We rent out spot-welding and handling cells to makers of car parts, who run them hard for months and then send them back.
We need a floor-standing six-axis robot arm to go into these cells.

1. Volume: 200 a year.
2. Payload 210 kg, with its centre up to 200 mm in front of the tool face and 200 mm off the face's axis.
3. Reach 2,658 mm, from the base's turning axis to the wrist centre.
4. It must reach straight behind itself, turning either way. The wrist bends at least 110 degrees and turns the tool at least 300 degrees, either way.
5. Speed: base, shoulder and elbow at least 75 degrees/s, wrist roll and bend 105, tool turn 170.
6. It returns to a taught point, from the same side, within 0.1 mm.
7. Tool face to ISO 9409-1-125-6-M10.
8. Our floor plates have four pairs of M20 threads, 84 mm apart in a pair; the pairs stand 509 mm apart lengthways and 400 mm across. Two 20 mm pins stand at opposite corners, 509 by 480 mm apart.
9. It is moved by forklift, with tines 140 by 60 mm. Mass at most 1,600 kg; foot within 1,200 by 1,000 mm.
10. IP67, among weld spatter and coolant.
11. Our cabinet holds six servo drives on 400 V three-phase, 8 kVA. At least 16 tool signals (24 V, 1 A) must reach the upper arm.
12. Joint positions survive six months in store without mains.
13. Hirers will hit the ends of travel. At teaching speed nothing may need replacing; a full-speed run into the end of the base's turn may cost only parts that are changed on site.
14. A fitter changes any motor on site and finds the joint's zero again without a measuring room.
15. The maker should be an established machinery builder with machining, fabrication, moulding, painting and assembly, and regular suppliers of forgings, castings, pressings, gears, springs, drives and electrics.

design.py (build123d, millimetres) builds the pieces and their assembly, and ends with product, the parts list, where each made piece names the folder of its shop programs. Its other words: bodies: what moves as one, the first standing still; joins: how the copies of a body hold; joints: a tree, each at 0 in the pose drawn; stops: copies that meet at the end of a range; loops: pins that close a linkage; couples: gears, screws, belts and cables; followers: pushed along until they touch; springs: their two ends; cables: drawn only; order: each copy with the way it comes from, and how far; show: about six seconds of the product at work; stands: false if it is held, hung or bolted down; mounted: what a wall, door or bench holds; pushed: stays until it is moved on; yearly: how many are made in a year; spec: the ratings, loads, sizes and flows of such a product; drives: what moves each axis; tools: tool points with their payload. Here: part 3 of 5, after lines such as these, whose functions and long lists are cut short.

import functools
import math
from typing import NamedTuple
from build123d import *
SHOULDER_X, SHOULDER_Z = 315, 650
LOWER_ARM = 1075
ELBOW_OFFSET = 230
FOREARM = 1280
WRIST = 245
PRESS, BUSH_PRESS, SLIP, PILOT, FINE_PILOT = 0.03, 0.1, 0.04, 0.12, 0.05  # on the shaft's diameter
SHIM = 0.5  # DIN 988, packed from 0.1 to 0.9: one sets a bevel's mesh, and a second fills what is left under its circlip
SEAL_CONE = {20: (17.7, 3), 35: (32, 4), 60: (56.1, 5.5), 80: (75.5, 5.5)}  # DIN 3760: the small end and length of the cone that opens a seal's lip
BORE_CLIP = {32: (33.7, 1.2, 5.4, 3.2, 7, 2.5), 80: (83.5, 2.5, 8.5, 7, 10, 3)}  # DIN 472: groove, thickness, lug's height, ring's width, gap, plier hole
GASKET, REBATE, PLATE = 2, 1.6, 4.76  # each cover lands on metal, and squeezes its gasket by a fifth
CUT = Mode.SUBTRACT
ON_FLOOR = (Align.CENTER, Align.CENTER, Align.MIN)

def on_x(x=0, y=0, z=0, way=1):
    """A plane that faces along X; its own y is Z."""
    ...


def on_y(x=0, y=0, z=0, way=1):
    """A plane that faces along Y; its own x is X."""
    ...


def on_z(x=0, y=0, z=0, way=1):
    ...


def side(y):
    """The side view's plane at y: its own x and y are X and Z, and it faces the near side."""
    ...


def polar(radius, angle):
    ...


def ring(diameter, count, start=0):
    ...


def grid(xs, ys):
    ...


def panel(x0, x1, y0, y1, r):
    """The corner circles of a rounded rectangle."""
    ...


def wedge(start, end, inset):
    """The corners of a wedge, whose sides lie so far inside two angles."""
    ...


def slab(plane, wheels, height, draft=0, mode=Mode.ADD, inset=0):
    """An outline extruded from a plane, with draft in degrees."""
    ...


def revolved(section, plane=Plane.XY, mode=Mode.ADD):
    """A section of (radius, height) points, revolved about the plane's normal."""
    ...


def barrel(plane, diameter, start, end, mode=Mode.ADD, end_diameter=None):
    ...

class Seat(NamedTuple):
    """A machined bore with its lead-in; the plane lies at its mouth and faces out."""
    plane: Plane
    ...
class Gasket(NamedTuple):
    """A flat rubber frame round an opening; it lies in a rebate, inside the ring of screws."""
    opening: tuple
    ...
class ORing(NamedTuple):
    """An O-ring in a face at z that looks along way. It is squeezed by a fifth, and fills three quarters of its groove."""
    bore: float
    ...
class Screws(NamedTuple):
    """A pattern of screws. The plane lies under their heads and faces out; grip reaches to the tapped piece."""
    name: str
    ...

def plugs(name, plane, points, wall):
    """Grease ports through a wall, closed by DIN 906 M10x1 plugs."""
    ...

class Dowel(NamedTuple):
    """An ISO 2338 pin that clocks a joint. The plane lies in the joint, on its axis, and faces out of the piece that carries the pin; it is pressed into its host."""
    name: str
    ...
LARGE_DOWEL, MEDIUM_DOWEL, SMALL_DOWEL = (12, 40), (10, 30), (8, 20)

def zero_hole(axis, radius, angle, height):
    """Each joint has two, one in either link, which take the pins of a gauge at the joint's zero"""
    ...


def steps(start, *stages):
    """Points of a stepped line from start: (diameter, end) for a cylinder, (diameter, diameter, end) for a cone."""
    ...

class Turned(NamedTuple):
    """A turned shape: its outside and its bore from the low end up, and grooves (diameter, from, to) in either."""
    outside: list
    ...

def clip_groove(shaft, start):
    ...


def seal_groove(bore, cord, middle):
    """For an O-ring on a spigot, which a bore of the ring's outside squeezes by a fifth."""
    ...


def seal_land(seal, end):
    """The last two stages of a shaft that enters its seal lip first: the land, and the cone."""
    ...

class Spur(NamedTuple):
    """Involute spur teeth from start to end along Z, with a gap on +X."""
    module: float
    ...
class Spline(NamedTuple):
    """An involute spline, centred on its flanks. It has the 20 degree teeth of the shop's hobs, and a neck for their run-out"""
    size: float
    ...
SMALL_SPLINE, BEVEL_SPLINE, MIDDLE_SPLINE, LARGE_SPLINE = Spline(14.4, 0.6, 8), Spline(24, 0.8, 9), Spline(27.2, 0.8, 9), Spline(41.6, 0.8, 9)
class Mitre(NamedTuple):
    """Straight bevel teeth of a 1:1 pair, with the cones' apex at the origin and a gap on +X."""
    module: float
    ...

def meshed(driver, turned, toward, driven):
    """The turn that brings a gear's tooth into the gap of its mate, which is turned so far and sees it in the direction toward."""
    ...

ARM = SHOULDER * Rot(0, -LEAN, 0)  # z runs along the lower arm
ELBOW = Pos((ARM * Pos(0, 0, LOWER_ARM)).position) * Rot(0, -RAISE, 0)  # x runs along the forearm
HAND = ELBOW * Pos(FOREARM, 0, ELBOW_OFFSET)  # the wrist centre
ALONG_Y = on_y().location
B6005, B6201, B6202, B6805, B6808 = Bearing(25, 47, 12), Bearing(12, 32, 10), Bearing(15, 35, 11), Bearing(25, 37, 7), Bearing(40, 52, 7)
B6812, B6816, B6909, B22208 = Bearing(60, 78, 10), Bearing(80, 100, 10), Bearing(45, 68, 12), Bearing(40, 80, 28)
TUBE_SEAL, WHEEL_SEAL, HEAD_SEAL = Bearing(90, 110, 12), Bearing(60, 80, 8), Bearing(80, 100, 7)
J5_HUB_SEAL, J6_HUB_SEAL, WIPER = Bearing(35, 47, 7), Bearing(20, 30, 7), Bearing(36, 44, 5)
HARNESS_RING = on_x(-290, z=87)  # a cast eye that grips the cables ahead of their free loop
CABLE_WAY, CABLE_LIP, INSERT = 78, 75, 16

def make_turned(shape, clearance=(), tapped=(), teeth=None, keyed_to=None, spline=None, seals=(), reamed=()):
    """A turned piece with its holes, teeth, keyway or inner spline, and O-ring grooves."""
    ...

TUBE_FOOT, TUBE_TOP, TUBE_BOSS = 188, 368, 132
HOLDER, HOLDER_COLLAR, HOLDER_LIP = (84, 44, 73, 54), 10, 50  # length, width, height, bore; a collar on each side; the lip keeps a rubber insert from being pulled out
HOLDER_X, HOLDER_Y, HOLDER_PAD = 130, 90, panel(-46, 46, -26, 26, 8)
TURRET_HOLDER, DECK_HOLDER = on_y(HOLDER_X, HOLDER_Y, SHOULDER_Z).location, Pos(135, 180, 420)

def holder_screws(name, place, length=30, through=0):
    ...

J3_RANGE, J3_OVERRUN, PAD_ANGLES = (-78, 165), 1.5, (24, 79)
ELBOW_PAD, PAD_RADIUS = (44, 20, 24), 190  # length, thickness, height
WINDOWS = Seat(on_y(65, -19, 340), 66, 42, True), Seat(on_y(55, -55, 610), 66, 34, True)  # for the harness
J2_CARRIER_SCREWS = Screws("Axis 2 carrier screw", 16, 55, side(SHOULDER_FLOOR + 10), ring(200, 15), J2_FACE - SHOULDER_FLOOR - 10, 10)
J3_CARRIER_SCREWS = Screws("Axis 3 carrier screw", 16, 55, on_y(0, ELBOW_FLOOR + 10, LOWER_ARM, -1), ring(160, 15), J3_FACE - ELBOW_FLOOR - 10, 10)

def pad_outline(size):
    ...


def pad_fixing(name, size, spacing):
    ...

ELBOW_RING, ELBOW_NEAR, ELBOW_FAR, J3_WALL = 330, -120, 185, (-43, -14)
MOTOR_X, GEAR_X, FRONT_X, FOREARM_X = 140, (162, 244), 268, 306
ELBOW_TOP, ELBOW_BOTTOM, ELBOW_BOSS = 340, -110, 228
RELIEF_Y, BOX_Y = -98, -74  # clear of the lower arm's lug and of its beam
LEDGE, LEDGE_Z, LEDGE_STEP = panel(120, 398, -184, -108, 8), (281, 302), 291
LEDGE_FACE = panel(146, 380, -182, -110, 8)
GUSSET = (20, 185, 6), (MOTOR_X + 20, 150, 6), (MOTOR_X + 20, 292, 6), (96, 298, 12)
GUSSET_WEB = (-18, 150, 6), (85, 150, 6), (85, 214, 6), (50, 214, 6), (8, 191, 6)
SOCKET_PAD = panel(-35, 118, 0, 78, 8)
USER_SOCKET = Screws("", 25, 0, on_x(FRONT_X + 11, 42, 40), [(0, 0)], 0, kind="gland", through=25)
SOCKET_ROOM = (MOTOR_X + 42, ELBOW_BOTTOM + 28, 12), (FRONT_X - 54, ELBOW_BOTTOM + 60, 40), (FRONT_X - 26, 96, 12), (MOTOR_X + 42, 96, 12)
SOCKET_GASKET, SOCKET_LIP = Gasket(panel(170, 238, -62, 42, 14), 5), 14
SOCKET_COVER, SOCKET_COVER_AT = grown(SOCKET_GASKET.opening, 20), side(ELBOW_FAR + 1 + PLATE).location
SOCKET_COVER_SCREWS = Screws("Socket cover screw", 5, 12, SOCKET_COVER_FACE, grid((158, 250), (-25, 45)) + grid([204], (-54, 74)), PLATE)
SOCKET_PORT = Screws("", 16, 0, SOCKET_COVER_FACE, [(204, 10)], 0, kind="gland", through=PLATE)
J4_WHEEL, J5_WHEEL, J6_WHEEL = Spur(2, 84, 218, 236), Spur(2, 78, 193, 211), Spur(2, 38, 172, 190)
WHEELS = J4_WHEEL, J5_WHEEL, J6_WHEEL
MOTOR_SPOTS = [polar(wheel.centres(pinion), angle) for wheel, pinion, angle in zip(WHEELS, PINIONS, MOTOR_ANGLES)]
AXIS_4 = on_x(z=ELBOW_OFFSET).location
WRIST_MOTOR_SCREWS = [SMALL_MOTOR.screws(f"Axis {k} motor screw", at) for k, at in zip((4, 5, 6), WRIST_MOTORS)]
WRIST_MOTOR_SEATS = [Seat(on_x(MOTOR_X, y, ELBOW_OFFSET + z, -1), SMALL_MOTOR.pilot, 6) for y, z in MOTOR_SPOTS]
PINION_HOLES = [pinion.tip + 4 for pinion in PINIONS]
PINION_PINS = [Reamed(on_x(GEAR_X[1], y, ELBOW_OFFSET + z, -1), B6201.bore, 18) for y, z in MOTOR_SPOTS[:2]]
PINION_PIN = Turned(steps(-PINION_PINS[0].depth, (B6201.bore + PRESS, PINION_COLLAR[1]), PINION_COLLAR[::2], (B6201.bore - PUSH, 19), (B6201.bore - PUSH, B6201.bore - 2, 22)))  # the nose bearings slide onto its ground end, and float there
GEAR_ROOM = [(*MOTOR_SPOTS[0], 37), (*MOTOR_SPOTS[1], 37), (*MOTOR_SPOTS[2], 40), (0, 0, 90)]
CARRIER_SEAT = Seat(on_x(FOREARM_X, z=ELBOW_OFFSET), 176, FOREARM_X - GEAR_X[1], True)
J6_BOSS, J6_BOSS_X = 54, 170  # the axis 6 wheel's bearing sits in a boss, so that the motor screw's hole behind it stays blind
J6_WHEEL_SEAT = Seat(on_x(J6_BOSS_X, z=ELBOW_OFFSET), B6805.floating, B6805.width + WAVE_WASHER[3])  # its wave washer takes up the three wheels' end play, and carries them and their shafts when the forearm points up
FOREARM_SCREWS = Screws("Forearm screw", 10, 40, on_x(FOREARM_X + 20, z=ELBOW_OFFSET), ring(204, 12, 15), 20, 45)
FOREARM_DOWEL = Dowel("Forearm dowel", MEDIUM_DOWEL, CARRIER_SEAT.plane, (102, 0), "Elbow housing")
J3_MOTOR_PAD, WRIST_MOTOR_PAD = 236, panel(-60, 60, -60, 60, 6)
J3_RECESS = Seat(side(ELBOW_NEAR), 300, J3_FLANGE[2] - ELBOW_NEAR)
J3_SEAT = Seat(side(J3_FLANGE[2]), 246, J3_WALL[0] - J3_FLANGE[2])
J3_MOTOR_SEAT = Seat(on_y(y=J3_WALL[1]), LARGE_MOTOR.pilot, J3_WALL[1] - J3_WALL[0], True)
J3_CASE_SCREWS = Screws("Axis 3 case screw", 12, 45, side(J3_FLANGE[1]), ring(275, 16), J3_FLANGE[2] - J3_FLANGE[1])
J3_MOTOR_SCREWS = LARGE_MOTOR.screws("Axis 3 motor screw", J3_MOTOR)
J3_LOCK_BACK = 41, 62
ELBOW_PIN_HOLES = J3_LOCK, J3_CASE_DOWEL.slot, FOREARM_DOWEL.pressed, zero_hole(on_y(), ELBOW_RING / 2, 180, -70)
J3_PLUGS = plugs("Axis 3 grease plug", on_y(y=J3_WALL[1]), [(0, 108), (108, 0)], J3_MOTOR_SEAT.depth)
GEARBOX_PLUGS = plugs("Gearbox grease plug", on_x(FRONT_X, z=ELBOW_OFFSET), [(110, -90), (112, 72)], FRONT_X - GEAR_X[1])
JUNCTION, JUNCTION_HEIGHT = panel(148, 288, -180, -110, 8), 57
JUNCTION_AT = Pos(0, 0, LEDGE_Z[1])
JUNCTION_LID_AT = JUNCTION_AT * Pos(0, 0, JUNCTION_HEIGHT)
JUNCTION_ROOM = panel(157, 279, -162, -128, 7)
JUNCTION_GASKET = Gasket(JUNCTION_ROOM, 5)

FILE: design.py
JUNCTION_SCREWS = Screws("Junction box screw", 5, 70, Plane(JUNCTION_LID_AT).offset(PLATE), grid((180, 250), (-173, -117)), JUNCTION_HEIGHT + PLATE)
USER_PORT = Screws("", 16, 0, on_y(215, -110, 44), [(-20, 0), (20, 0)], 0, kind="gland", through=18)  # in from the base, and out to the user socket
SPANNER_ROOM = [(-112, 322, 0), (-82, 322, 0), (-56, ELBOW_TOP + 1, 0), (-112, ELBOW_TOP + 1, 0)], 168  # in the gear case's roof, round the glands' nuts: section, rear end
TERMINALS, TERMINALS_AT = (110, 26, 22), Pos(218, -145, LEDGE_Z[1])
TERMINAL_SCREWS = Screws("Terminal screw", 4, 16, Plane(TERMINALS_AT).offset(8), [(-50, 0), (50, 0)], 8)
LEDGE_HOLDER = Pos(335, -145, LEDGE_Z[1])
LEDGE_HOLDER_SCREWS = holder_screws("Ledge holder screw", LEDGE_HOLDER)

# A bent bracket holds the harness near axis 3, behind its motor
GUIDE_AT = Rot(0, -35, 0)
GUIDE_X, GUIDE_Y, GUIDE_WIDTH, GUIDE_BEND = (-10, 185, 275), 280, 90, 5  # tip, riser and heel
GUIDE_HOLDER = 22
GUIDE_SCREWS = Screws("Harness bracket screw", 8, 20, Plane(GUIDE_AT * on_y(y=ELBOW_FAR + PLATE).location), grid((222, 257), [0]), PLATE)
ELBOW_HOLDER = GUIDE_AT * on_y(GUIDE_HOLDER, GUIDE_Y + PLATE).location * Rot(0, 0, -90)
ELBOW_HOLDER_SCREWS = holder_screws("Elbow holder screw", ELBOW_HOLDER, 25, PLATE)
# Each buffer is polyurethane of 95 Shore A, and backs onto an iron lug that stands between these angles; its screws only keep it there.
PAD_BACKS = (PAD_ANGLES[0], PAD_ANGLES[0] + 14), (PAD_ANGLES[1] - 14, PAD_ANGLES[1])
ELBOW_PAD_OUTLINE, ELBOW_PAD_FIXING = pad_outline(ELBOW_PAD), pad_fixing("Elbow pad screw", ELBOW_PAD, 20)
ELBOW_PADS = [side(RELIEF_Y).location * Rot(0, 0, angle) * Pos(PAD_RADIUS, 0) * Rot(0, 0, turn) for angle, turn in zip(PAD_ANGLES, (0, 180))]
ELBOW_PAD_SCREWS = ELBOW_PAD_FIXING._replace(plane=side(RELIEF_Y - ELBOW_PAD_FIXING.grip), points=[tuple((at * hole).position)[::2] for at in ELBOW_PADS for hole in ELBOW_PAD_FIXING.places()])


def elbow_casting(stock=0):
    """Moulded in a pack of printed sand cores, which needs no draft."""
    corner = FRONT_X - 72, ELBOW_BOTTOM + 72, 72
    with BuildPart() as casting:
        # the front box, with a chamfer on its near side
        box = (MOTOR_X + 23, ELBOW_BOTTOM + 22, 22), corner, (FRONT_X - 22, 200, 22), (MOTOR_X + 23, 200, 22)
        slab(side(ELBOW_FAR), box, ELBOW_FAR - BOX_Y - 18)
        slab(side(BOX_Y + 18), box, 18, 45)
        slab(side(-40), ((0, 0, 152), (corner[0] - 10, corner[1], 56), (FRONT_X - 45, 200, 20), (45, 182, 20)), -40 - ELBOW_NEAR)
        # the gear case
        case = (MOTOR_X + 19, 165, 18), (FRONT_X - 18, 165, 18), (FRONT_X - 18, ELBOW_TOP - 18, 18), (MOTOR_X + 19, ELBOW_TOP - 18, 18)
        slab(side(ELBOW_FAR - 25), case, ELBOW_FAR - 25 - ELBOW_NEAR - 15)
        slab(side(ELBOW_NEAR + 15), case, 15, 45)
        slab(side(RELIEF_Y), GUSSET, RELIEF_Y - ELBOW_NEAR)
        slab(side(RELIEF_Y + 12), GUSSET_WEB, 12)
        slab(on_x(MOTOR_X + 1), panel(-109.5, -60, 221, 400, 12), -MOTOR_X, mode=CUT)
        with Locations((225, -150, LEDGE_Z[1] - 1)):
            Box(190, 86, 60, align=ON_FLOOR, mode=CUT)
        slab(on_x(SPANNER_ROOM[1]), SPANNER_ROOM[0], FRONT_X - SPANNER_ROOM[1], mode=CUT)
        slab(on_z(z=LEDGE_Z[0]), LEDGE, LEDGE_STEP - LEDGE_Z[0], inset=4)
        slab(on_z(z=LEDGE_STEP), LEDGE, LEDGE_Z[1] - LEDGE_STEP - 1)
        slab(on_z(z=LEDGE_STEP), LEDGE_FACE, LEDGE_Z[1] - LEDGE_STEP + stock)
        slab(side(-118), ((195, 215, 5), (250, 200, 5), (300, 285, 5), (195, 285, 5)), 16, 10)
        for y, z in MOTOR_SPOTS:
            slab(on_x(MOTOR_X + 1, y, ELBOW_OFFSET + z), panel(-67, 67, -67, 67, 10), GEAR_X[0] - MOTOR_X - 1)
            slab(on_x(MOTOR_X + 1, y, ELBOW_OFFSET + z), WRIST_MOTOR_PAD, -1 - stock)
        slab(on_x(FRONT_X - 1), SOCKET_PAD, 11, 20)
        barrel(USER_SOCKET.plane, 48, -2, stock)
        slab(side(ELBOW_FAR), SOCKET_COVER, -1 - stock)
        # reliefs in the near side
        with BuildPart(mode=CUT):
            revolved([(0, -200), (232, -200), (232, ELBOW_NEAR - 1), (216, RELIEF_Y), (0, RELIEF_Y)], on_y())
            for angles in (*PAD_BACKS, J3_LOCK_BACK):
                slab(side(RELIEF_Y), wedge(*angles, ELBOW_PAD[1] / 2), RELIEF_Y - ELBOW_NEAR, mode=CUT)
        with BuildPart(mode=CUT):
            revolved([(206, -200), (400, -200), (400, BOX_Y), (234, BOX_Y), (206, RELIEF_Y - 4)], on_y())
            slab(side(0), ((100, -200, 0), (400, -200, 0), (400, 220, 0), (100, 106, 0)), 200, mode=Mode.INTERSECT)
        revolved([(0, ELBOW_NEAR), (ELBOW_RING / 2 - 3, ELBOW_NEAR), (ELBOW_RING / 2, ELBOW_NEAR + 3), (ELBOW_RING / 2, J3_WALL[1] - 6), (ELBOW_RING / 2 - 6, J3_WALL[1] - 1), (J3_MOTOR_PAD / 2, J3_WALL[1] - 1), (J3_MOTOR_PAD / 2, J3_WALL[1] + stock), (0, J3_WALL[1] + stock)], on_y())
        revolved([(0, 250), (ELBOW_BOSS / 2, 250), (ELBOW_BOSS / 2, FOREARM_X - 3), (ELBOW_BOSS / 2 - 3, FOREARM_X), (0, FOREARM_X)], Plane(AXIS_4))
        barrel(CARRIER_SEAT.plane, ELBOW_BOSS - 6, -1, stock)
        # rooms
        slab(on_x(GEAR_X[0], z=ELBOW_OFFSET), GEAR_ROOM, GEAR_X[1] - GEAR_X[0], mode=CUT)
        barrel(Plane(AXIS_4), J6_BOSS, GEAR_X[0], J6_BOSS_X + stock)
        slab(side(ELBOW_FAR - SOCKET_LIP), SOCKET_ROOM, ELBOW_FAR - SOCKET_LIP + 50, mode=CUT)
        slab(side(ELBOW_FAR + 1 + stock), SOCKET_GASKET.opening, SOCKET_LIP + 1 + stock, mode=CUT)
        for seat, hole in zip(WRIST_MOTOR_SEATS, PINION_HOLES):
            barrel(seat.plane, hole, MOTOR_X - GEAR_X[0], stock, CUT)
        barrel(J3_RECESS.plane, J3_RECESS.diameter - 2 * stock, stock - J3_RECESS.depth, 0, CUT)
        barrel(J3_SEAT.plane, J3_SEAT.diameter - 2 * stock, -J3_SEAT.depth, stock, CUT)
        for seat in (J3_MOTOR_SEAT, CARRIER_SEAT):
            barrel(seat.plane, seat.diameter - 2 * stock, -seat.depth, stock, CUT)
    return casting.part


def make_elbow_housing():
    with BuildPart() as housing:
        add(elbow_casting())
        for seat in (J3_SEAT, J3_MOTOR_SEAT, CARRIER_SEAT, J6_WHEEL_SEAT, *WRIST_MOTOR_SEATS, *PINION_PINS, *ELBOW_PIN_HOLES):
            seat.cut()
        slab(side(ELBOW_FAR + 1), SOCKET_GASKET.rebate, REBATE, mode=CUT)
        for screws in (SOCKET_COVER_SCREWS, J3_CASE_SCREWS, J3_MOTOR_SCREWS, *WRIST_MOTOR_SCREWS, FOREARM_SCREWS, JUNCTION_SCREWS, TERMINAL_SCREWS, LEDGE_HOLDER_SCREWS, GUIDE_SCREWS, ELBOW_PAD_SCREWS, J3_PLUGS, GEARBOX_PLUGS, USER_SOCKET):
            screws.tapped_holes()
    return housing.part


def make_pinion_pin():
    return make_turned(PINION_PIN)


def make_socket_cover():
    with BuildPart() as cover:
        slab(Plane.XY, SOCKET_COVER, PLATE)
        SOCKET_COVER_SCREWS.seen_from(SOCKET_COVER_AT).clearance_holes()
        SOCKET_PORT.seen_from(SOCKET_COVER_AT).tapped_holes()
    return cover.part


def make_junction_box():
    with BuildPart() as box:
        slab(Plane.XY, JUNCTION, JUNCTION_HEIGHT)
        slab(Plane.XY, JUNCTION_ROOM, JUNCTION_HEIGHT, mode=CUT)
        for z in (0, JUNCTION_HEIGHT - REBATE):
            slab(on_z(z=z), JUNCTION_GASKET.rebate, REBATE, mode=CUT)
        JUNCTION_SCREWS.seen_from(JUNCTION_AT).clearance_holes()
        USER_PORT.tapped_holes()
    return box.part


def make_junction_lid():
    with BuildPart() as lid:
        slab(Plane.XY, JUNCTION, PLATE)
        JUNCTION_SCREWS.seen_from(JUNCTION_LID_AT).clearance_holes()
    return lid.part


def make_terminal_block():
    length, width, height = TERMINALS
    with BuildPart() as block:
        Box(length, width, 8, align=ON_FLOOR)
        Box(length - 20, width, height, align=ON_FLOOR)
        with Locations((0, 0, height)):
            with GridLocations(5.4, 12, 16, 2):
                Hole(1.8, 4)
        TERMINAL_SCREWS.seen_from(TERMINALS_AT).clearance_holes()
    return block.part


def make_cable_gland():
    with BuildPart() as gland:
        revolved([*steps(-8, (USER_PORT.size, 0), (15.2, 5.5), (21.2, 19), (21.2, 15.2, 25)), (5.2, 25), (5.2, -8)])
        with BuildSketch():
            RegularPolygon(9.5, 6, major_radius=False)
            Circle(5.2, mode=CUT)
        extrude(amount=3.5)
    return gland.part


def make_user_socket():
    """With its screw cap on."""
    with BuildPart() as socket:
        with BuildSketch():
            RegularPolygon(20, 6, major_radius=False)
        extrude(amount=4)
        barrel(Plane.XY, USER_SOCKET.size, -12, 0)
        revolved([(0, 4), *steps(4, (32, 6), (38, 14), (38, 34, 16)), (0, 16)])
        with Locations((0, 0, 6)):
            with PolarLocations(20.5, 12):
                Cylinder(3, 10, align=ON_FLOOR, mode=CUT)
    return socket.part


@functools.cache
def make_cable_holder():
    length, width, height, bore = HOLDER
    with BuildPart() as holder:
        slab(side(width / 2), panel(-length / 2, length / 2, 0, height, 5), width)
        barrel(on_y(z=height / 2), bore + HOLDER_COLLAR, -width / 2 - HOLDER_COLLAR, width / 2 + HOLDER_COLLAR)
        barrel(on_y(z=height / 2), HOLDER_LIP, -width, width, CUT)
        barrel(on_y(z=height / 2), bore, -INSERT / 2, width, CUT)
        holder_screws("", Pos()).clearance_holes()
    return holder.part


def make_harness_bracket():
    tip, riser, heel = GUIDE_X
    with BuildPart() as bracket:
        with BuildSketch() as section:
            Polygon((heel, ELBOW_FAR), (heel, ELBOW_FAR + PLATE), (riser + PLATE, ELBOW_FAR + PLATE), (riser + PLATE, GUIDE_Y + PLATE), (tip, GUIDE_Y + PLATE), (tip, GUIDE_Y), (riser, GUIDE_Y), (riser, ELBOW_FAR), align=None)
            for corner, radius in (((riser + PLATE, ELBOW_FAR + PLATE), GUIDE_BEND), ((riser, GUIDE_Y), GUIDE_BEND), ((riser, ELBOW_FAR), GUIDE_BEND + PLATE), ((riser + PLATE, GUIDE_Y + PLATE), GUIDE_BEND + PLATE)):
                fillet(section.vertices().sort_by_distance(corner)[0], radius)
        extrude(amount=GUIDE_WIDTH / 2, both=True)
        GUIDE_SCREWS.seen_from(GUIDE_AT).clearance_holes()
        ELBOW_HOLDER_SCREWS.seen_from(GUIDE_AT).tapped_holes()
    return bracket.part


def make_elbow_pad():
    with BuildPart() as pad:
        slab(Plane.XY, ELBOW_PAD_OUTLINE, ELBOW_PAD[2])
        ELBOW_PAD_FIXING.clearance_holes()
    return pad.part


# ---------------------------------------------------------------- forearm and shafts: z runs along axis 4, from axis 3
J4_FLANGE, J4_FACE = (256, 945, 975), 1025
FOREARM_TUBE, FOREARM_WALL = 136, 9
FLARE = (108, 332), (79, 385), (FOREARM_TUBE / 2, 470)
FOREARM_CONE, FOREARM_MOUTHS = (840, 912), (160, 192)
FOREARM_BOSSES = 515, 735
FOREARM_GROOVE = 184, 10  # behind the flange, so that a disc cutter can face the screws' seat
FOREARM_SEATS = Seat(on_z(z=FOREARM_X, way=-1), 182, 6), Seat(on_z(z=J4_FLANGE[1]), 200, 20)
BOSS_HOLES = Screws("", 10, 10, on_y(y=82), [(0, -z) for z in FOREARM_BOSSES], 0)
J4_CASE = Turned(steps(930, (FOREARM_SEATS[1].diameter - PILOT, J4_FLANGE[1]), (J4_FLANGE[0], J4_FLANGE[2]), (220, J4_FACE - 2)), steps(930, (61, 940), (185, 960), (171, 985), (185, J4_FACE - 2)))
SLEEVE_FLANGE = 120
J4_CARRIER = Turned(steps(941, (184, 959.7), (170, 985.3), (184, J4_FACE)), steps(941, (71, 947), (61, J4_FACE - 6.5), (SLEEVE_FLANGE, J4_FACE)))
J4_CASE_SCREWS = Screws("Axis 4 case screw", 8, 35, on_z(z=J4_FLANGE[2] - 9), ring(238, 12, 15), J4_FLANGE[2] - J4_FLANGE[1] - 9, 9)
J4_CASE_SEAL, J4_CARRIER_SEAL = ORing(207, 3, J4_FLANGE[1], -1), ORing(126, 3, J4_FACE, 1)
J4_CASE_DOWEL = Dowel("Axis 4 case dowel", SMALL_DOWEL, on_z(z=J4_FLANGE[1], way=-1), polar(119, 60), "Axis 4 reducer case")
FOREARM_PIN_HOLES = FOREARM_DOWEL.slot.seen_from(AXIS_4), J4_CASE_DOWEL.slot, zero_hole(Plane.XY, J4_FLANGE[0] / 2, 0, 928)
COVE, NOSE = 4, 1.2  # the corners of a shaft's necks, and the lead-in on its ends


class Shaft(NamedTuple):
    """A drive shaft, splined at both ends. Its wheel is shrunk on in front of the rear spline; the front one slides, and takes up the lengths' scatter."""
    diameter: float
    bore: float
    start: float
    end: float
    spline: Spline
    lengths: tuple

    @property
    def teeth(self):
        return self.spline.on_shaft(self.start, self.start + self.lengths[0]), self.spline.on_shaft(self.end - self.lengths[1], self.end)

    @property
    def necks(self):
        rear, front = self.teeth
        return (rear.end, rear.end + self.spline.run_out), (front.start - self.spline.run_out, front.start)


OUTER_SHAFT = Shaft(42, 32.4, 251, 984, LARGE_SPLINE, (18, 28))
MIDDLE_SHAFT = Shaft(28, 18.6, 212, FOREARM - 134, MIDDLE_SPLINE, (17, 24))
INNER_SHAFT = Shaft(15, 0, J6_BOSS_X - B6805.width, FOREARM - 103, SMALL_SPLINE, (22, 18))
SHAFTS = OUTER_SHAFT, MIDDLE_SHAFT, INNER_SHAFT
# Acetal steadies keep the slender shafts from whirling, and centre their ends for the wrist to go on.
STEADY, STEADY_PLAY, INNER_STEADIES, MIDDLE_STEADY = 20, 0.4, (650, 1090), 920
INNER_STEADY_SHAPE, MIDDLE_STEADY_SHAPE = (Turned(steps(0, (tube.bore - STEADY_PLAY, STEADY)), steps(0, (shaft.diameter - BUSH_PRESS, STEADY))) for shaft, tube in ((INNER_SHAFT, MIDDLE_SHAFT), (MIDDLE_SHAFT, OUTER_SHAFT)))
OUTER_SHAFT_SEAL = OUTER_SHAFT.diameter, 2, 935  # bore, cord, height
J4_INPUT = Turned(steps(928, (60, 940.3), (70, 946.7), (60, 1010)), steps(928, (46, OUTER_SHAFT.diameter + SLIP, 930), (OUTER_SHAFT.diameter + SLIP, OUTER_SHAFT_SEAL[2] - 1.35), (OUTER_SHAFT.diameter + 3.2, OUTER_SHAFT_SEAL[2] + 1.35),
                                                (OUTER_SHAFT.diameter + SLIP, 950), (LARGE_SPLINE.bore, 1010)))
J4_BEARING_Z, J5_BEARING_Z = 256, 220
WHEEL_SEAL_Z, J5_HUB_SEAL_Z, J6_HUB_SEAL_Z = 284, 240, 211.5  # their backs; the lips face the gears
WHEEL_ENDS = 298, 250, 211.5
WHEEL_SHAPES = (
    Turned(steps(J4_WHEEL.start, (J4_WHEEL.tip, J4_WHEEL.end), (65, J4_BEARING_Z), (B6812.seat, J4_BEARING_Z + B6812.width + 1), *seal_land(WHEEL_SEAL, WHEEL_ENDS[0])),
           steps(J4_WHEEL.start, (B6808.floating, J5_BEARING_Z + B6808.width), (J5_HUB_SEAL.outside, J5_HUB_SEAL_Z), (LARGE_SPLINE.bore, OUTER_SHAFT.necks[0][1]), (OUTER_SHAFT.diameter - PRESS, WHEEL_ENDS[0]))),
    Turned(steps(J5_WHEEL.start, (J5_WHEEL.tip, J5_WHEEL.end), (43.5, J5_BEARING_Z), (B6808.seat, J5_BEARING_Z + B6808.width), *seal_land(J5_HUB_SEAL, WHEEL_ENDS[1])),
           steps(J5_WHEEL.start, (B6805.floating, J5_WHEEL.start + B6805.width), (33.5, 202), (J6_HUB_SEAL.outside, J6_HUB_SEAL_Z), (MIDDLE_SPLINE.bore, MIDDLE_SHAFT.necks[0][1]), (MIDDLE_SHAFT.diameter - PRESS, WHEEL_ENDS[1]))),
    Turned(steps(INNER_SHAFT.start, (B6805.seat, J6_BOSS_X), (28.5, J6_BOSS_X + 0.5), (36, J6_WHEEL.start), (J6_WHEEL.tip, J6_WHEEL.end), (28.5, J5_WHEEL.start), (B6805.seat, J5_WHEEL.start + B6805.width), *seal_land(J6_HUB_SEAL, WHEEL_ENDS[2])),
           steps(INNER_SHAFT.start, (SMALL_SPLINE.bore, INNER_SHAFT.necks[0][1]), (INNER_SHAFT.diameter - PRESS, WHEEL_ENDS[2]))),
)
BEARING_CARRIER_SEAL = 172, 2, 292
BEARING_CARRIER = Turned(
    steps(J4_BEARING_Z, (CARRIER_SEAT.diameter - PILOT, FOREARM_X), (FOREARM_SEATS[0].diameter - PILOT, FOREARM_X + FOREARM_SEATS[0].depth)),
    steps(J4_BEARING_Z, (B6812.hub, J4_BEARING_Z + B6812.width), (72, WHEEL_SEAL_Z - WHEEL_SEAL.width), (WHEEL_SEAL.outside, WHEEL_SEAL_Z + 1), (150, FOREARM_X + FOREARM_SEATS[0].depth)),
    [seal_groove(*BEARING_CARRIER_SEAL)])


def forearm_casting(stock=0):
    """Moulded in a pack of printed sand cores, which needs no draft."""
    rear, front, r, inner = FOREARM_X - stock, J4_FLANGE[1] + stock, J4_FLANGE[0] / 2, FOREARM_TUBE / 2 - FOREARM_WALL
    with BuildPart() as casting:
        with BuildSketch(Plane.XZ):
            with BuildLine():
                ThreePointArc(*FLARE)
                Polyline(FLARE[-1], (FOREARM_TUBE / 2, FOREARM_CONE[0]), (r, FOREARM_CONE[1]), (r, front), (0, front), (0, rear), (ELBOW_BOSS / 2, rear), (ELBOW_BOSS / 2, FLARE[0][1] - 2), FLARE[0])
            make_face()
        revolve(axis=Axis.Z)
        for z in FOREARM_BOSSES:
            revolved([(0, 60), (19, 60), (16, 79), (13, 82), (0, 82)], on_y(z=z))
        rear_bore, front_bore = (d / 2 for d in FOREARM_MOUTHS)
        revolved([(0, rear), (rear_bore, rear), (rear_bore, 330), (65, 400), (inner, 470), (inner, FOREARM_CONE[0] + 6), (front_bore, 895), (front_bore, front), (0, front)], mode=CUT)
        seat, (groove, width) = FOREARM_X + FOREARM_SCREWS.grip, FOREARM_GROOVE
        revolved([(groove / 2, seat + stock), (r, seat + stock), (r, seat + width), (groove / 2, seat + width)], mode=CUT)
        FOREARM_SCREWS._replace(plane=on_z(z=seat + width)).pockets(19, 20)
    return casting.part


def make_forearm():
    with BuildPart() as forearm:
        add(forearm_casting())
        for seat in (*FOREARM_SEATS, *FOREARM_PIN_HOLES):
            seat.cut()
        FOREARM_SCREWS.seen_from(AXIS_4).clearance_holes()
        for screws in (J4_CASE_SCREWS, BOSS_HOLES):
            screws.tapped_holes()
    return forearm.part


def make_wheel(axis):
    return make_turned(WHEEL_SHAPES[axis - 4], teeth=WHEELS[axis - 4], spline=SHAFTS[axis - 4].spline)


def make_drive_shaft(axis):
    shape = SHAFTS[axis - 4]
    tip, (rear, front) = shape.spline.size, shape.necks
    outside = steps(shape.start, (tip - 2 * NOSE, tip, shape.start + NOSE), (tip, rear[1]), (shape.diameter, front[0]), (tip, shape.end - NOSE), (tip, tip - 2 * NOSE, shape.end))
    with BuildPart() as shaft:
        revolved([(shape.bore / 2, shape.start), *outside, (shape.bore / 2, shape.end)])
        with BuildSketch(Plane.XZ):
            with Locations(*[(shape.spline.neck / 2 + COVE, sum(neck) / 2) for neck in shape.necks]):
                SlotCenterToCenter(shape.spline.run_out, 2 * COVE, rotation=90)
        revolve(axis=Axis.Z, mode=CUT)
        for teeth in shape.teeth:
            teeth.hob()
    return shaft.part


@functools.cache
def make_inner_steady():
    return make_turned(INNER_STEADY_SHAPE)


def make_middle_steady():
    return make_turned(MIDDLE_STEADY_SHAPE)


def make_bearing_carrier():
    return make_turned(BEARING_CARRIER)


# ---------------------------------------------------------------- wrist: origin at its centre
BODY_REAR, BODY_FLANGE = J4_FACE - FOREARM, (194, 22)
NECK, NECK_BORE, BODY_END = (55, 54, 22), 86, 116  # half width, half height, corner
J5_FACE, J5_DISC = 54, (180, 28, 58)
SLEEVE_RECESS = Seat(on_x(BODY_REAR, way=-1), SLEEVE_FLANGE, 6)
SLEEVE_SEAT = Seat(on_x(BODY_REAR + 6, way=-1), 92, 52)
J5_PILOT = Seat(on_y(y=J5_DISC[2]), 150, J5_DISC[2] - J5_FACE)
CARTRIDGE = 56
JOURNAL_SEAT = Seat(side(-NECK[0]), CARTRIDGE, 14, True)
J4_CARRIER_SCREWS = Screws("Axis 4 carrier screw", 12, 40, on_x(BODY_REAR + 19), [polar(80, a * hand) for a in (25, 77, 103, 155) for hand in (1, -1)], 19)
# Each head sits on the wall of a slot that is milled from the nearer side: its floor and outline.
HEAD_SLOTS = [(on_y(BODY_REAR + J4_CARRIER_SCREWS.grip, y - math.copysign(10, y), z, math.copysign(1, y)), panel(0, 17, -18.5, 18.5, 8.4)) for y, z in J4_CARRIER_SCREWS.points]
SLEEVE_SCREWS = Screws("Sleeve screw", 5, 16, on_x(BODY_REAR, way=-1), ring(106, 6), 6, 6)
J5_CARRIER_SCREWS = Screws("Axis 5 carrier screw", 12, 70, on_y(y=110), [polar(61, a * hand) for a in (20, 60, 100, 140) for hand in (1, -1)], 110 - J5_FACE, 20)
JOURNAL_SCREWS = Screws("Journal screw", 5, 25, side(-72), ring(67, 6, 30), 72 - NECK[0], 6)
J4_CARRIER_DOWEL = Dowel("Axis 4 carrier dowel", MEDIUM_DOWEL, on_x(BODY_REAR), polar(80, 51))  # pushed in by hand, as on axis 1; the wrist body shuts it in
J5_CARRIER_DOWEL = Dowel("Axis 5 carrier dowel", SMALL_DOWEL, on_y(y=J5_FACE, way=-1), (61, 0))  # likewise
BODY_PIN_HOLES = J4_CARRIER_DOWEL.slot, J5_CARRIER_DOWEL.slot, zero_hole(on_x(), BODY_FLANGE[0] / 2, 0, BODY_REAR + 9), zero_hole(on_y(), J5_DISC[0] / 2, -90, 45)
NECK_PAD, PAD_TOE = (52, 32, 4), (9, 11)  # the toe's length and height
NECK_PADS = [on_z(-165, 0, way * NECK[1], way).location for way in (1, -1)]
NECK_PAD_SCREWS = [Screws(name, 4, 8, Plane(at).offset(NECK_PAD[2]), [(-10, 0), (18, 0)], NECK_PAD[2], kind="ISO10642") for name, at in zip(("Upper pad screw", "Lower pad screw"), NECK_PADS)]
PLUG_PAD = panel(-165, -111, -22, 22, 4), 3
NECK_PLUG = plugs("Neck grease plug", side(-NECK[0] - PLUG_PAD[1]), [(-129, 0)], NECK[0] + PLUG_PAD[1] - NECK_BORE / 2 + 1)

J5_MITRE, J6_MITRE = Mitre(3, 26, 13), Mitre(3, 17, 11)
MITRE_BEARINGS, MITRE_CLIP, MITRE_END = (33, 69), 99, 101.5
MITRE_HUB = MITRE_BEARINGS[1] + B6202.width, MITRE_CLIP - SHIM  # what sits on the spline, from the bearing to the circlip's shim
MITRE_TEETH = SMALL_SPLINE.on_shaft(MITRE_HUB[0] + SMALL_SPLINE.run_out, MITRE_END)
MITRE_SHAFT = Turned([*J6_MITRE.blank, *steps(J6_MITRE.blank[-1][1], (30, MITRE_BEARINGS[0] - SHIM), (B6202.seat, MITRE_HUB[0]), (B6202.seat, SMALL_SPLINE.size, MITRE_HUB[0] + 4), (SMALL_SPLINE.size, MITRE_END))],
                     [*J6_MITRE.dish, (0, J6_MITRE.dish[-1][1]), (0, MITRE_END)], [(SMALL_SPLINE.neck, MITRE_HUB[0] - 0.3, MITRE_TEETH.start), clip_groove(14, MITRE_CLIP)])
MITRE_SHIM, PINION_SHIM, PINION_CLIP_SHIM, BEVEL_SHIM = (15, 21), (55, 68), (45, 55), (37, 47)
PINION_BEARINGS, PINION_END = (50, 136), 154
PINION_CLIP = PINION_BEARINGS[1] + B6909.width + SHIM
J5_PINION = Turned([*J5_MITRE.blank, *steps(J5_MITRE.blank[-1][1], (52, PINION_BEARINGS[0]), (B6909.seat, PINION_END))],
                   [*J5_MITRE.dish, *steps(J5_MITRE.dish[-1][1], (B6202.hub, MITRE_HUB[0]), (28, 132), (MIDDLE_SPLINE.bore, PINION_END - 2), (MIDDLE_SPLINE.bore, MIDDLE_SPLINE.bore + 4, PINION_END))],
                   [clip_groove(45, PINION_CLIP)])
BEVEL_BEARINGS, BEVEL_END, J5_CASE_END = (J5_FACE, 116), 132, 130
TAIL_SHOULDER, BEVEL_CLIP = BEVEL_BEARINGS[1] - 2 * SHIM, BEVEL_BEARINGS[1] + B6202.width + SHIM  # the shoulder stands back, so that the wheel can be set either way
BEVEL_NECK = BEVEL_BEARINGS[0] + B6005.width
BEVEL_TEETH = BEVEL_SPLINE.on_shaft(BEVEL_NECK + BEVEL_SPLINE.run_out, 105)
J5_BEVEL = Turned([*J5_MITRE.blank, *steps(J5_MITRE.blank[-1][1], (31, BEVEL_BEARINGS[0]), (B6005.seat, BEVEL_NECK), (B6005.seat, BEVEL_SPLINE.size, BEVEL_NECK + 4), (BEVEL_SPLINE.size, BEVEL_TEETH.end),
                                           (20, TAIL_SHOULDER), (B6202.seat, BEVEL_END))],
                  [*J5_MITRE.dish, (0, J5_MITRE.dish[-1][1]), (0, BEVEL_END)], [(BEVEL_SPLINE.neck, BEVEL_NECK, BEVEL_TEETH.start), clip_groove(15, BEVEL_CLIP)])
PINION_SLEEVE = Turned(steps(PINION_BEARINGS[0], (80, 200), (SLEEVE_SEAT.diameter - SLIP, -BODY_REAR - 6), (SLEEVE_FLANGE - PILOT, 6 - BODY_REAR)),
                       steps(PINION_BEARINGS[0], (B6909.hub, PINION_BEARINGS[0] + B6909.width + SHIM), (60, PINION_BEARINGS[1]), (B6909.hub, PINION_BEARINGS[1] + B6909.width + 2), (70, 6 - BODY_REAR)))
BEARING_SPACER = Turned(steps(MITRE_BEARINGS[0] + B6202.width, (21, MITRE_BEARINGS[1])), steps(MITRE_BEARINGS[0] + B6202.width, (B6202.bore + 0.1, MITRE_BEARINGS[1])))
COUPLING = Turned(steps(MITRE_HUB[0], (21, MITRE_HUB[0] + 1), (25, 130)), steps(MITRE_HUB[0], (SMALL_SPLINE.bore, 128), (SMALL_SPLINE.bore, SMALL_SPLINE.bore + 4, 130)))  # a splined muff, captive between the bearing and the inner shaft
BACKWARD = Plane((0, 0, 0), x_dir=(0, 1, 0), z_dir=(-1, 0, 0)).location  # the two pinions

HEAD_NEAR, HEAD_FLOOR, HEAD_RIM = -58, -78, -103
HEAD_BLOCK, HEAD_FRONT, HEAD_HALF = (120, 155), 165, 88
HEAD_FLANGE = 196, 94, (141, 157)  # diameter, height of its flats, from and to
J5_RING = 240, 62, 105
CROSS_X = 114
TRAIN_GEAR, IDLER = (Spur(2, teeth, MITRE_HUB[0] + 1, MITRE_HUB[1]) for teeth in (36, 26))
IDLER_ANGLE = math.degrees(math.acos(CROSS_X / 2 / TRAIN_GEAR.centres(IDLER)))
IDLER_SPOT = polar(TRAIN_GEAR.centres(IDLER), IDLER_ANGLE)
HEAD_CHEEK = (0, 0, 80), (CROSS_X - 2, 0, 57)
TRAIN_ROOM = (0, 0, 56), (CROSS_X, 0, 42), (*IDLER_SPOT, 31)
WRIST_GASKET = Gasket(TRAIN_ROOM, 3.5)
# The reducer's bearings locate axis 5. The head bearing is a light fit in a plain bore, where it finds its own place, and centres the journal before that is screwed down.
HEAD_BEARING_SEAT = Seat(side(HEAD_FLOOR), B6816.hub, HEAD_NEAR - HEAD_FLOOR, True)
HEAD_BEARING_Z, JOURNAL_PLAY = 66, 0.16
CARTRIDGE_RECESS = Seat(on_y(CROSS_X, HEAD_FLOOR, 0, -1), 77, 4)
CARTRIDGE_SEAT = Seat(on_y(CROSS_X, HEAD_FLOOR + 4, 0, -1), CARTRIDGE, 66)

IDLER_SEAT = Seat(on_y(IDLER_SPOT[0], HEAD_FLOOR, IDLER_SPOT[1], -1), B6201.bore, HEAD_NEAR - HEAD_FLOOR, True)
J5_SEAT = Seat(on_y(y=J5_RING[2]), 186, J5_RING[2] - J5_RING[1], True)
J6_SEAT = Seat(on_x(HEAD_FRONT), 140, 6)
J6_ROOM = 60, CROSS_X + 10
CARTRIDGE_BORE = steps(MITRE_BEARINGS[0], (B6202.hub, MITRE_BEARINGS[0] + B6202.width), (29, MITRE_BEARINGS[1]), (B6202.hub, -HEAD_FLOOR))
JOURNAL_SEAL = 52, 2, 48  # bore, cord, height
JOURNAL_CONE = SEAL_CONE[HEAD_SEAL.bore][0], HEAD_SEAL.bore - SLIP, NECK[0] + SEAL_CONE[HEAD_SEAL.bore][1]
JOURNAL = Turned(steps(MITRE_BEARINGS[0], (CARTRIDGE - 6, CARTRIDGE - JOURNAL_PLAY, MITRE_BEARINGS[0] + 3), (CARTRIDGE - JOURNAL_PLAY, NECK[0]), JOURNAL_CONE, (HEAD_SEAL.bore - SLIP, HEAD_BEARING_Z - 1),
                       (B6816.seat, HEAD_BEARING_Z + B6816.width), (86, -HEAD_FLOOR)), CARTRIDGE_BORE, [seal_groove(*JOURNAL_SEAL)])
HEAD_CARTRIDGE = Turned(steps(MITRE_BEARINGS[0], (CARTRIDGE - SLIP, -HEAD_FLOOR - 4), (76, -HEAD_FLOOR)), CARTRIDGE_BORE)
CARTRIDGE_SCREWS = Screws("Cartridge screw", 4, 10, CARTRIDGE_RECESS.plane, ring(66, 4, 45), 4, kind="ISO10642")
TRAIN_GEAR_SHAPE = Turned(steps(MITRE_HUB[0], (21, TRAIN_GEAR.start), (TRAIN_GEAR.tip, TRAIN_GEAR.end)), steps(MITRE_HUB[0], (SMALL_SPLINE.bore, TRAIN_GEAR.end)))
IDLER_BEARING_Z = IDLER.start + 3.5
IDLER_CLIP, IDLER_CLIP_Z = BORE_CLIP[B6201.outside], IDLER_BEARING_Z + B6201.width  # each ring of the idler's bearing lies between a shoulder and a circlip
IDLER_SHAPE = Turned(steps(IDLER.start, (IDLER.tip, IDLER.end)), steps(IDLER.start, (27, IDLER_BEARING_Z), (B6201.hub, IDLER.end)),
                     bore_grooves=[(IDLER_CLIP[0], IDLER_CLIP_Z, IDLER_CLIP_Z + IDLER_CLIP[1] + 0.1)])
IDLER_PIN = Turned(steps(-HEAD_NEAR + 1, (B6201.bore + PRESS, -HEAD_FLOOR), (18, IDLER_BEARING_Z), (B6201.seat, IDLER.end)), grooves=[clip_groove(12, IDLER_CLIP_Z)])
# Fresh grease goes in behind the gear train, passes the cartridge's bearings, and leaves from the last mitre pair.
TRAIN_PLUG = plugs("Train grease plug", on_x(-HEAD_CHEEK[0][2], -89, way=-1), [(0, 0)], HEAD_CHEEK[0][2] - TRAIN_ROOM[0][2] + 1)
MITRE_PLUG = plugs("Mitre grease plug", on_z(sum(HEAD_FLANGE[2]) / 2, 12, HEAD_FLANGE[1]), [(0, 0)], 0)._replace(passage=HEAD_FLANGE[1] - 20)
WRIST_COVER = 5
WRIST_COVER_AT = side(HEAD_RIM).location
WRIST_COVER_SCREWS = Screws("Wrist cover screw", 4, 12, side(HEAD_RIM - WRIST_COVER),
                            [polar(69, a) for a in (90, 150, 210, 270)] + grid([CROSS_X - 18], (-54, 54)) + [(CROSS_X + x, z) for x, z in (polar(48.5, a) for a in (-45, 45))], WRIST_COVER, kind="ISO10642")

J5_FLANGE_Y = 120
J5_CASE = Turned(steps(60, (J5_SEAT.diameter - FINE_PILOT, J5_RING[2]), (J5_RING[0], J5_FLANGE_Y), (J5_SEAT.diameter - PILOT, J5_CASE_END)),
                 [*steps(60, (J5_PILOT.diameter + 1, 75), (139, 100), (J5_PILOT.diameter + 1, 126), (52, 111.5)), *steps(111.5, (30, BEVEL_BEARINGS[1]), (B6202.hub, J5_CASE_END))])
J5_CARRIER = Turned(steps(J5_FACE, (J5_PILOT.diameter - FINE_PILOT, 74.7), (138, 100.3), (J5_PILOT.diameter - PILOT, 125)), steps(J5_FACE, (B6005.hub, BEVEL_NECK + SHIM), (41, 111), (53, 125)))
J5_INPUT = Turned(steps(BEVEL_NECK + 2, (40, 110.5)), steps(BEVEL_NECK + 2, (BEVEL_SPLINE.bore, 110.5)))
J5_COVER = Turned(steps(J5_FLANGE_Y, (J5_RING[0], 126), (J5_RING[0], 190, 142)), [*steps(J5_FLANGE_Y, (J5_SEAT.diameter, 135)), (0, 135), (0, 142)])
J5_CASE_SCREWS = Screws("Axis 5 case screw", 8, 30, on_y(y=J5_FLANGE_Y), ring(213, 12, 15), J5_FLANGE_Y - J5_RING[2])
J5_COVER_SCREWS = Screws("Axis 5 cover screw", 5, 12, on_y(y=126), ring(213, 4), 126 - J5_FLANGE_Y, 16)
J5_HEAD_ROOM = J5_CASE_SCREWS._replace(sunk=22)  # the cover comes off without loosening the reducer
J5_CARRIER_SEAL, J5_COVER_SEAL = ORing(140, 3, J5_FACE, -1), ORing(190, 3, J5_FLANGE_Y, 1)
J5_PLUG = plugs("Axis 5 grease plug", on_y(y=142), [(0, 0)], 7)  # what goes in at the neck leaves here
J5_CASE_DOWEL = Dowel("Axis 5 case dowel", SMALL_DOWEL, on_y(y=J5_RING[2], way=-1), ring(213, 12)[1], "Axis 5 reducer case")
J6_FACE = 216
J6_CASE = Turned(steps(160, (J6_SEAT.diameter - PILOT, HEAD_FRONT), (174, 210)), steps(160, (129, 170), (113, 185), (129, 210)), [(172, 199.5, 201)])
J6_NOSE = CROSS_X + MITRE_BEARINGS[0]
J6_CARRIER = Turned(steps(J6_NOSE, (46, 161), (128, 169.7), (112, 185.3), (128 - PILOT, J6_FACE)), steps(J6_NOSE, (B6202.hub, CROSS_X + MITRE_HUB[0]), (29, CROSS_X + MITRE_HUB[0] + 2), (35, J6_FACE)))
J6_INPUT = Turned(steps(MITRE_HUB[0], (21, MITRE_HUB[0] + 2.5), (34, MITRE_HUB[1])), steps(MITRE_HUB[0], (SMALL_SPLINE.bore, MITRE_HUB[1])))
J6_CASE_SCREWS = Screws("Axis 6 case screw", 8, 50, on_x(201), ring(157, 12, 180)[1:], 201 - HEAD_FRONT, 9)  # none behind the gear train
J6_CASE_SEAL, J6_CARRIER_SEAL = ORing(142.5, 1.5, HEAD_FRONT, -1), ORing(60, 3, J6_FACE, 1)
J6_CASE_DOWEL = Dowel("Axis 6 case dowel", SMALL_DOWEL, on_x(HEAD_FRONT, way=-1), polar(79, 195), "Axis 6 reducer case")
FLANGE_DOWEL = Dowel("Tool flange dowel", SMALL_DOWEL, on_x(J6_FACE), (46, 0), "Axis 6 reducer carrier")
HEAD_PIN_HOLES = J5_CASE_DOWEL.slot, J6_CASE_DOWEL.slot, zero_hole(on_y(), J5_RING[0] / 2, -90, 75), zero_hole(on_x(), HEAD_HALF - 1, 45, 161)
# The rim, centring bore, bolt circle and pin holes are those of ISO 9409-1-125-6-M10. The flange's own screws stand clear of them all.
TOOL_FLANGE = Turned(steps(J6_FACE - 4, (160, WRIST)), steps(J6_FACE - 4, (128, J6_FACE), (0, WRIST - 12), (80, WRIST)))
FLANGE_SCREWS = Screws("Tool flange screw", 10, 35, on_x(WRIST - 11), [polar(52, a) for a in (30, 75, 105, 150, 210, 255, 285, 330)], WRIST - 11 - J6_FACE, 11)
TOOL_HOLES = Screws("", 10, 13, on_z(z=WRIST), ring(125, 6), 0)
TOOL_PINS, TOOL_PIN = ring(125, 2, 90), (10, 12)
AXIS_6 = on_x().location
FLANGE_REAMED = FLANGE_DOWEL.slipped.seen_from(AXIS_6), zero_hole(Plane.XY, 80, 45, 228)

# Each gear stands with a tooth in its mate's gap.
J5_BEVEL_AT = ALONG_Y * Rot(0, 0, 180 + 180 / J5_MITRE.teeth)
CROSS_TURN = 180 + 180 / J6_MITRE.teeth * (J6_MITRE.teeth % 2 == 0)
IDLER_TURN = meshed(TRAIN_GEAR, CROSS_TURN, IDLER_ANGLE, IDLER)
HEAD_TURN = meshed(IDLER, IDLER_TURN, -IDLER_ANGLE, TRAIN_GEAR)
CROSS_1 = side(0).location * Rot(0, 0, CROSS_TURN)
IDLER_AT = side(0).location * Pos(*IDLER_SPOT)
CROSS_2 = side(0).location * Pos(CROSS_X, 0) * Rot(0, 0, HEAD_TURN)
J6_INPUT_AT = AXIS_6 * Pos(0, 0, CROSS_X) * Rot(0, 0, meshed(J6_MITRE, HEAD_TURN, 0, J6_MITRE))
MITRES = [HAND * at for at in (BACKWARD, CROSS_1, CROSS_2, J6_INPUT_AT)]
# Behind each mitre gear, under three of their circlips, and under the bevel wheel's.
MITRE_SHIMS = [*[at * Pos(0, 0, MITRE_BEARINGS[0] - SHIM) for at in MITRES], *[at * Pos(0, 0, MITRE_HUB[1]) for at in MITRES[1:]], HAND * on_y(y=BEVEL_CLIP - SHIM).location]


def wrist_body_casting(stock=0):
    """Moulded in a pack of printed sand cores, which needs no draft."""
    (flange, thick), (half_y, half_z, corner), (disc, disc_from, disc_to) = BODY_FLANGE, NECK, J5_DISC
    root = BODY_REAR + thick
    with BuildPart() as casting:
        revolved([(0, BODY_REAR - stock), (flange / 2, BODY_REAR - stock), (flange / 2, root - 4), (flange / 2 - 4, root), (69, root), (52, root + 40), (0, root + 40)], on_x())
        slab(on_x(root), panel(-half_y, half_y, -half_z, half_z, corner), -root)
        for turn in (0, 90):
            with BuildSketch(Plane.XY.rotated((turn, 0, 0))):
                Polygon((root - 2, -94), (root + 42, -52), (root + 42, 52), (root - 2, 94), align=None)
            extrude(amount=6, both=True)
        revolved([(0, -half_y - stock), (44, -half_y - stock), (45, -half_y + 1), (BODY_END / 2 - 4, -half_y + 1), (BODY_END / 2, -half_y + 6), (BODY_END / 2, disc_from - 8), (BODY_END / 2 + 8, disc_from),
                  (disc / 2 - 5, disc_from), (disc / 2, disc_from + 5), (disc / 2, disc_to + stock), (0, disc_to + stock)], on_y())
        slab(side(1 - half_y), PLUG_PAD[0], PLUG_PAD[1] + 1)
        barrel(on_x(), NECK_BORE, BODY_REAR - stock, -20, CUT)
        barrel(on_y(), NECK_BORE + 2, JOURNAL_SEAT.depth - half_y, disc_to + stock, CUT)
        barrel(JOURNAL_SEAT.plane, CARTRIDGE - 2 * stock, -JOURNAL_SEAT.depth, stock, CUT)
    return casting.part


def make_wrist_body():
    with BuildPart() as body:
        add(wrist_body_casting())
        for seat in (SLEEVE_RECESS, SLEEVE_SEAT, J5_PILOT, JOURNAL_SEAT, *BODY_PIN_HOLES):
            seat.cut()
        for floor, outline in HEAD_SLOTS:
            slab(floor, outline, BODY_FLANGE[0] / 2, mode=CUT)
        J4_CARRIER_SCREWS.clearance_holes()
        for screws in (J5_CARRIER_SCREWS, JOURNAL_SCREWS, SLEEVE_SCREWS, *NECK_PAD_SCREWS, NECK_PLUG):
            screws.tapped_holes()
    return body.part


def head_casting(stock=0):
    """Moulded in a pack of printed sand cores, which needs no draft."""
    (rear, front), (outside, ring_from, ring_to) = HEAD_BLOCK, J5_RING
    with BuildPart() as casting:
        # the block's rear corners clear the neck at full tilt
        block = (rear + 4, -66, 4), (rear + 21, 4 - HEAD_HALF, 4), (front - 4, 4 - HEAD_HALF, 4), (front - 4, HEAD_HALF - 4, 4), (rear + 21, HEAD_HALF - 4, 4), (rear + 4, 66, 4)
        slab(side(ring_to - 3), block, ring_to - 3 - HEAD_RIM - 6)
        slab(on_x(rear - 5), panel(HEAD_RIM + 4, ring_to - 2, -HEAD_HALF - 1, HEAD_HALF + 1, 38), 60, mode=Mode.INTERSECT)
        revolved([(0, rear + 20), (HEAD_HALF - 1, rear + 20), (HEAD_HALF - 1, HEAD_FRONT + stock), (0, HEAD_FRONT + stock)], on_x())
        flange, flats, (flange_from, flange_to) = HEAD_FLANGE
        with BuildSketch(on_x(flange_from)):
            Circle(flange / 2)
            Rectangle(flange, 2 * flats, mode=Mode.INTERSECT)
        extrude(amount=flange_to - flange_from)
        slab(side(ring_to - 3), ((0, 0, outside / 2 - 1), (front - 22, -52, 20), (front - 22, 52, 20)), ring_to - 3 - ring_from)
        barrel(on_y(), outside, ring_from, ring_to + stock)
        slab(side(HEAD_NEAR), HEAD_CHEEK, HEAD_NEAR - HEAD_RIM + stock)
        revolved([(0, HEAD_NEAR), (36, HEAD_NEAR), (36, -5), (31, 0), (0, 0)], on_y(CROSS_X))
        barrel(on_x(), 74, CROSS_X, rear + 5)
        slab(side(HEAD_FLOOR - stock), TRAIN_ROOM, 40, mode=CUT, inset=stock)
        for seat in (HEAD_BEARING_SEAT, J5_SEAT):
            barrel(seat.plane, seat.diameter - 2 * stock, -seat.depth, stock, CUT)
        barrel(CARTRIDGE_SEAT.plane, CARTRIDGE - 2 * stock, stock - CARTRIDGE_SEAT.depth, 10, CUT)
        barrel(on_x(), 2 * HEAD_HALF, HEAD_FRONT + stock, HEAD_FRONT + 10, CUT)
        J6_SEAT.cut(stock)
        barrel(on_x(), J6_ROOM[0], J6_ROOM[1], HEAD_FRONT, CUT)
    return casting.part


def make_wrist_head():
    with BuildPart() as head:
        add(head_casting())
        for seat in (HEAD_BEARING_SEAT, J5_SEAT, CARTRIDGE_RECESS, CARTRIDGE_SEAT, IDLER_SEAT, *HEAD_PIN_HOLES):
            seat.cut()
        slab(side(HEAD_RIM), WRIST_GASKET.rebate, -REBATE, mode=CUT)
        for screws in (J5_CASE_SCREWS, J6_CASE_SCREWS, CARTRIDGE_SCREWS, WRIST_COVER_SCREWS, TRAIN_PLUG, MITRE_PLUG):
            screws.tapped_holes()
    return head.part


def make_wrist_cover():
    with BuildPart() as cover:
        slab(Plane.XY, HEAD_CHEEK, WRIST_COVER)
        fillet(cover.edges().group_by(Axis.Z)[-1], 3)
        WRIST_COVER_SCREWS.seen_from(WRIST_COVER_AT).clearance_holes()
    return cover.part


def make_neck_pad():
    length, width, thickness = NECK_PAD
    with BuildPart() as pad:
        slab(Plane.XY, panel(-length / 2, length / 2, -width / 2, width / 2, 4), thickness)
        slab(Plane.XY, panel(-length / 2, PAD_TOE[0] - length / 2, -width / 2, width / 2, 4), PAD_TOE[1])
        NECK_PAD_SCREWS[0].seen_from(NECK_PADS[0]).clearance_holes()
    return pad.part


def make_mitre_gear(shape, teeth, spline=None, hub=None):
    with BuildPart() as gear:
        shape.turn()
        teeth.cut()
        if spline:
            spline.hob()
        if hub:
            hub.broach(MITRE_HUB[0], PINION_END)
    return gear.part


def make_mitre_shaft():
    return make_mitre_gear(MITRE_SHAFT, J6_MITRE, MITRE_TEETH)


def make_j5_pinion():
    return make_mitre_gear(J5_PINION, J5_MITRE, hub=MIDDLE_SPLINE)


def make_j5_bevel():
    return make_mitre_gear(J5_BEVEL, J5_MITRE, BEVEL_TEETH)


def make_pinion_sleeve():
    return make_turned(PINION_SLEEVE, [SLEEVE_SCREWS.seen_from(BACKWARD)])


@functools.cache
def make_bearing_spacer():
    return make_turned(BEARING_SPACER)


def make_coupling():
    return make_turned(COUPLING, spline=SMALL_SPLINE)


def make_journal():
    return make_turned(JOURNAL, [JOURNAL_SCREWS.seen_from(side(0).location)])


def make_head_cartridge():
    return make_turned(HEAD_CARTRIDGE, [CARTRIDGE_SCREWS.seen_from(on_y(CROSS_X, way=-1).location)])


def make_train_gear():
    return make_turned(TRAIN_GEAR_SHAPE, teeth=TRAIN_GEAR, spline=SMALL_SPLINE)


def make_idler():
    return make_turned(IDLER_SHAPE, teeth=IDLER)


def make_idler_pin():
    return make_turned(IDLER_PIN)


def make_j5_cover():
    return make_turned(J5_COVER, [screws.seen_from(ALONG_Y) for screws in (J5_HEAD_ROOM, J5_COVER_SCREWS)], [J5_PLUG.seen_from(ALONG_Y)])


def make_tool_flange():
    with BuildPart() as flange:
        TOOL_FLANGE.turn()
        FLANGE_SCREWS.seen_from(AXIS_6).clearance_holes()
        TOOL_HOLES.tapped_holes()
        for hole in FLANGE_REAMED:
            hole.cut()
        with Locations(*[(x, y, WRIST) for x, y in TOOL_PINS]):
            Hole(TOOL_PIN[0] / 2, TOOL_PIN[1])
    return flange.part


# The tapped holes of each reducer, as that piece sees them.
J3_AT, ARM_TOP, TUBE_ROOT = ELBOW * ALONG_Y, on_y(z=LOWER_ARM).location, on_x(-FOREARM).location
J2_THREADS = J2_CARRIER_SCREWS.seen_from(ALONG_Y)
J3_THREADS = J3_CARRIER_SCREWS.seen_from(ARM_TOP)
J4_THREADS = J4_CARRIER_SCREWS.seen_from(TUBE_ROOT)
J5_THREADS = J5_COVER_SCREWS.seen_from(ALONG_Y)
J6_THREADS = FLANGE_SCREWS.seen_from(AXIS_6)

# ---------------------------------------------------------------- harness clamps, on both sides of each joint that it crosses
POWER, SIGNAL, USER, LEAD, WRAP = 12, 8, 10, 4, 50  # diameters of the cables, and of the sleeve round nine of them
HARNESS_ANGLE, LOOP_TWIST = 40, -110
INSERT_GRIP, HARNESS_GRIP = 3.2, 2.2  # on the diameter: a tenth of the rubber's wall
LEAVING = Rot(0, 0, HARNESS_ANGLE)
# Each cable keeps its lane: axis, and 0 for power or 1 for the encoder. The user cable runs in the middle.
ARM_LANES = {(axis, which): polar(17.5, 90 * axis + 45 * which) for axis, which in grid((3, 4, 5, 6), (0, 1))}
TUBE_LANES = {cable: polar(30, 202.5 + 45 * k) for k, cable in enumerate(grid((2, 1), (0, 1)))}
DECK_LANES = {cable: polar(13, 135 + 90 * k) for k, cable in enumerate(TUBE_LANES)}


def gate(origin, way, across):
    return Plane(origin, x_dir=across, z_dir=way).location


BASE_CLAMP = HARNESS_RING.offset(INSERT / 2).location * Rot(0, 0, LOOP_TWIST)
TUBE_CLAMP = LEAVING * gate((0, 0, TUBE_TOP - 2 - INSERT / 2), (0, 0, 1), (0, 1, 0))
DECK_CLAMP = DECK_HOLDER * gate((0, 0, HOLDER[2] / 2), (0, 1, 0), (-1, 0, 0))
ARM_CLAMPS = [
    gate((HOLDER_X, HOLDER_Y + HOLDER[2] / 2, SHOULDER_Z), (0, 0, 1), LEAVING.y_axis.direction),
    *[ARM * gate(window.plane.offset(-INSERT / 2).origin, (0, way, 0), (-1, 0, 0)) for window, way in zip(WINDOWS, (-1, 1))],
    ELBOW * GUIDE_AT * gate((GUIDE_HOLDER, GUIDE_Y + PLATE + HOLDER[2] / 2, 0), (1, 0, 0), (0, 0, 1)),
]


def make_insert(diameter, lanes, user=True):
    """A rubber plug that grips each cable."""
    with BuildPart() as insert:
        with BuildSketch():
            Circle(diameter / 2)
            for (_, which), lane in lanes.items():
                with Locations(lane):
                    Circle((POWER, SIGNAL)[which] / 2, mode=CUT)
            if user:
                Circle(USER / 2, mode=CUT)
        extrude(amount=INSERT / 2, both=True)
    return insert.part
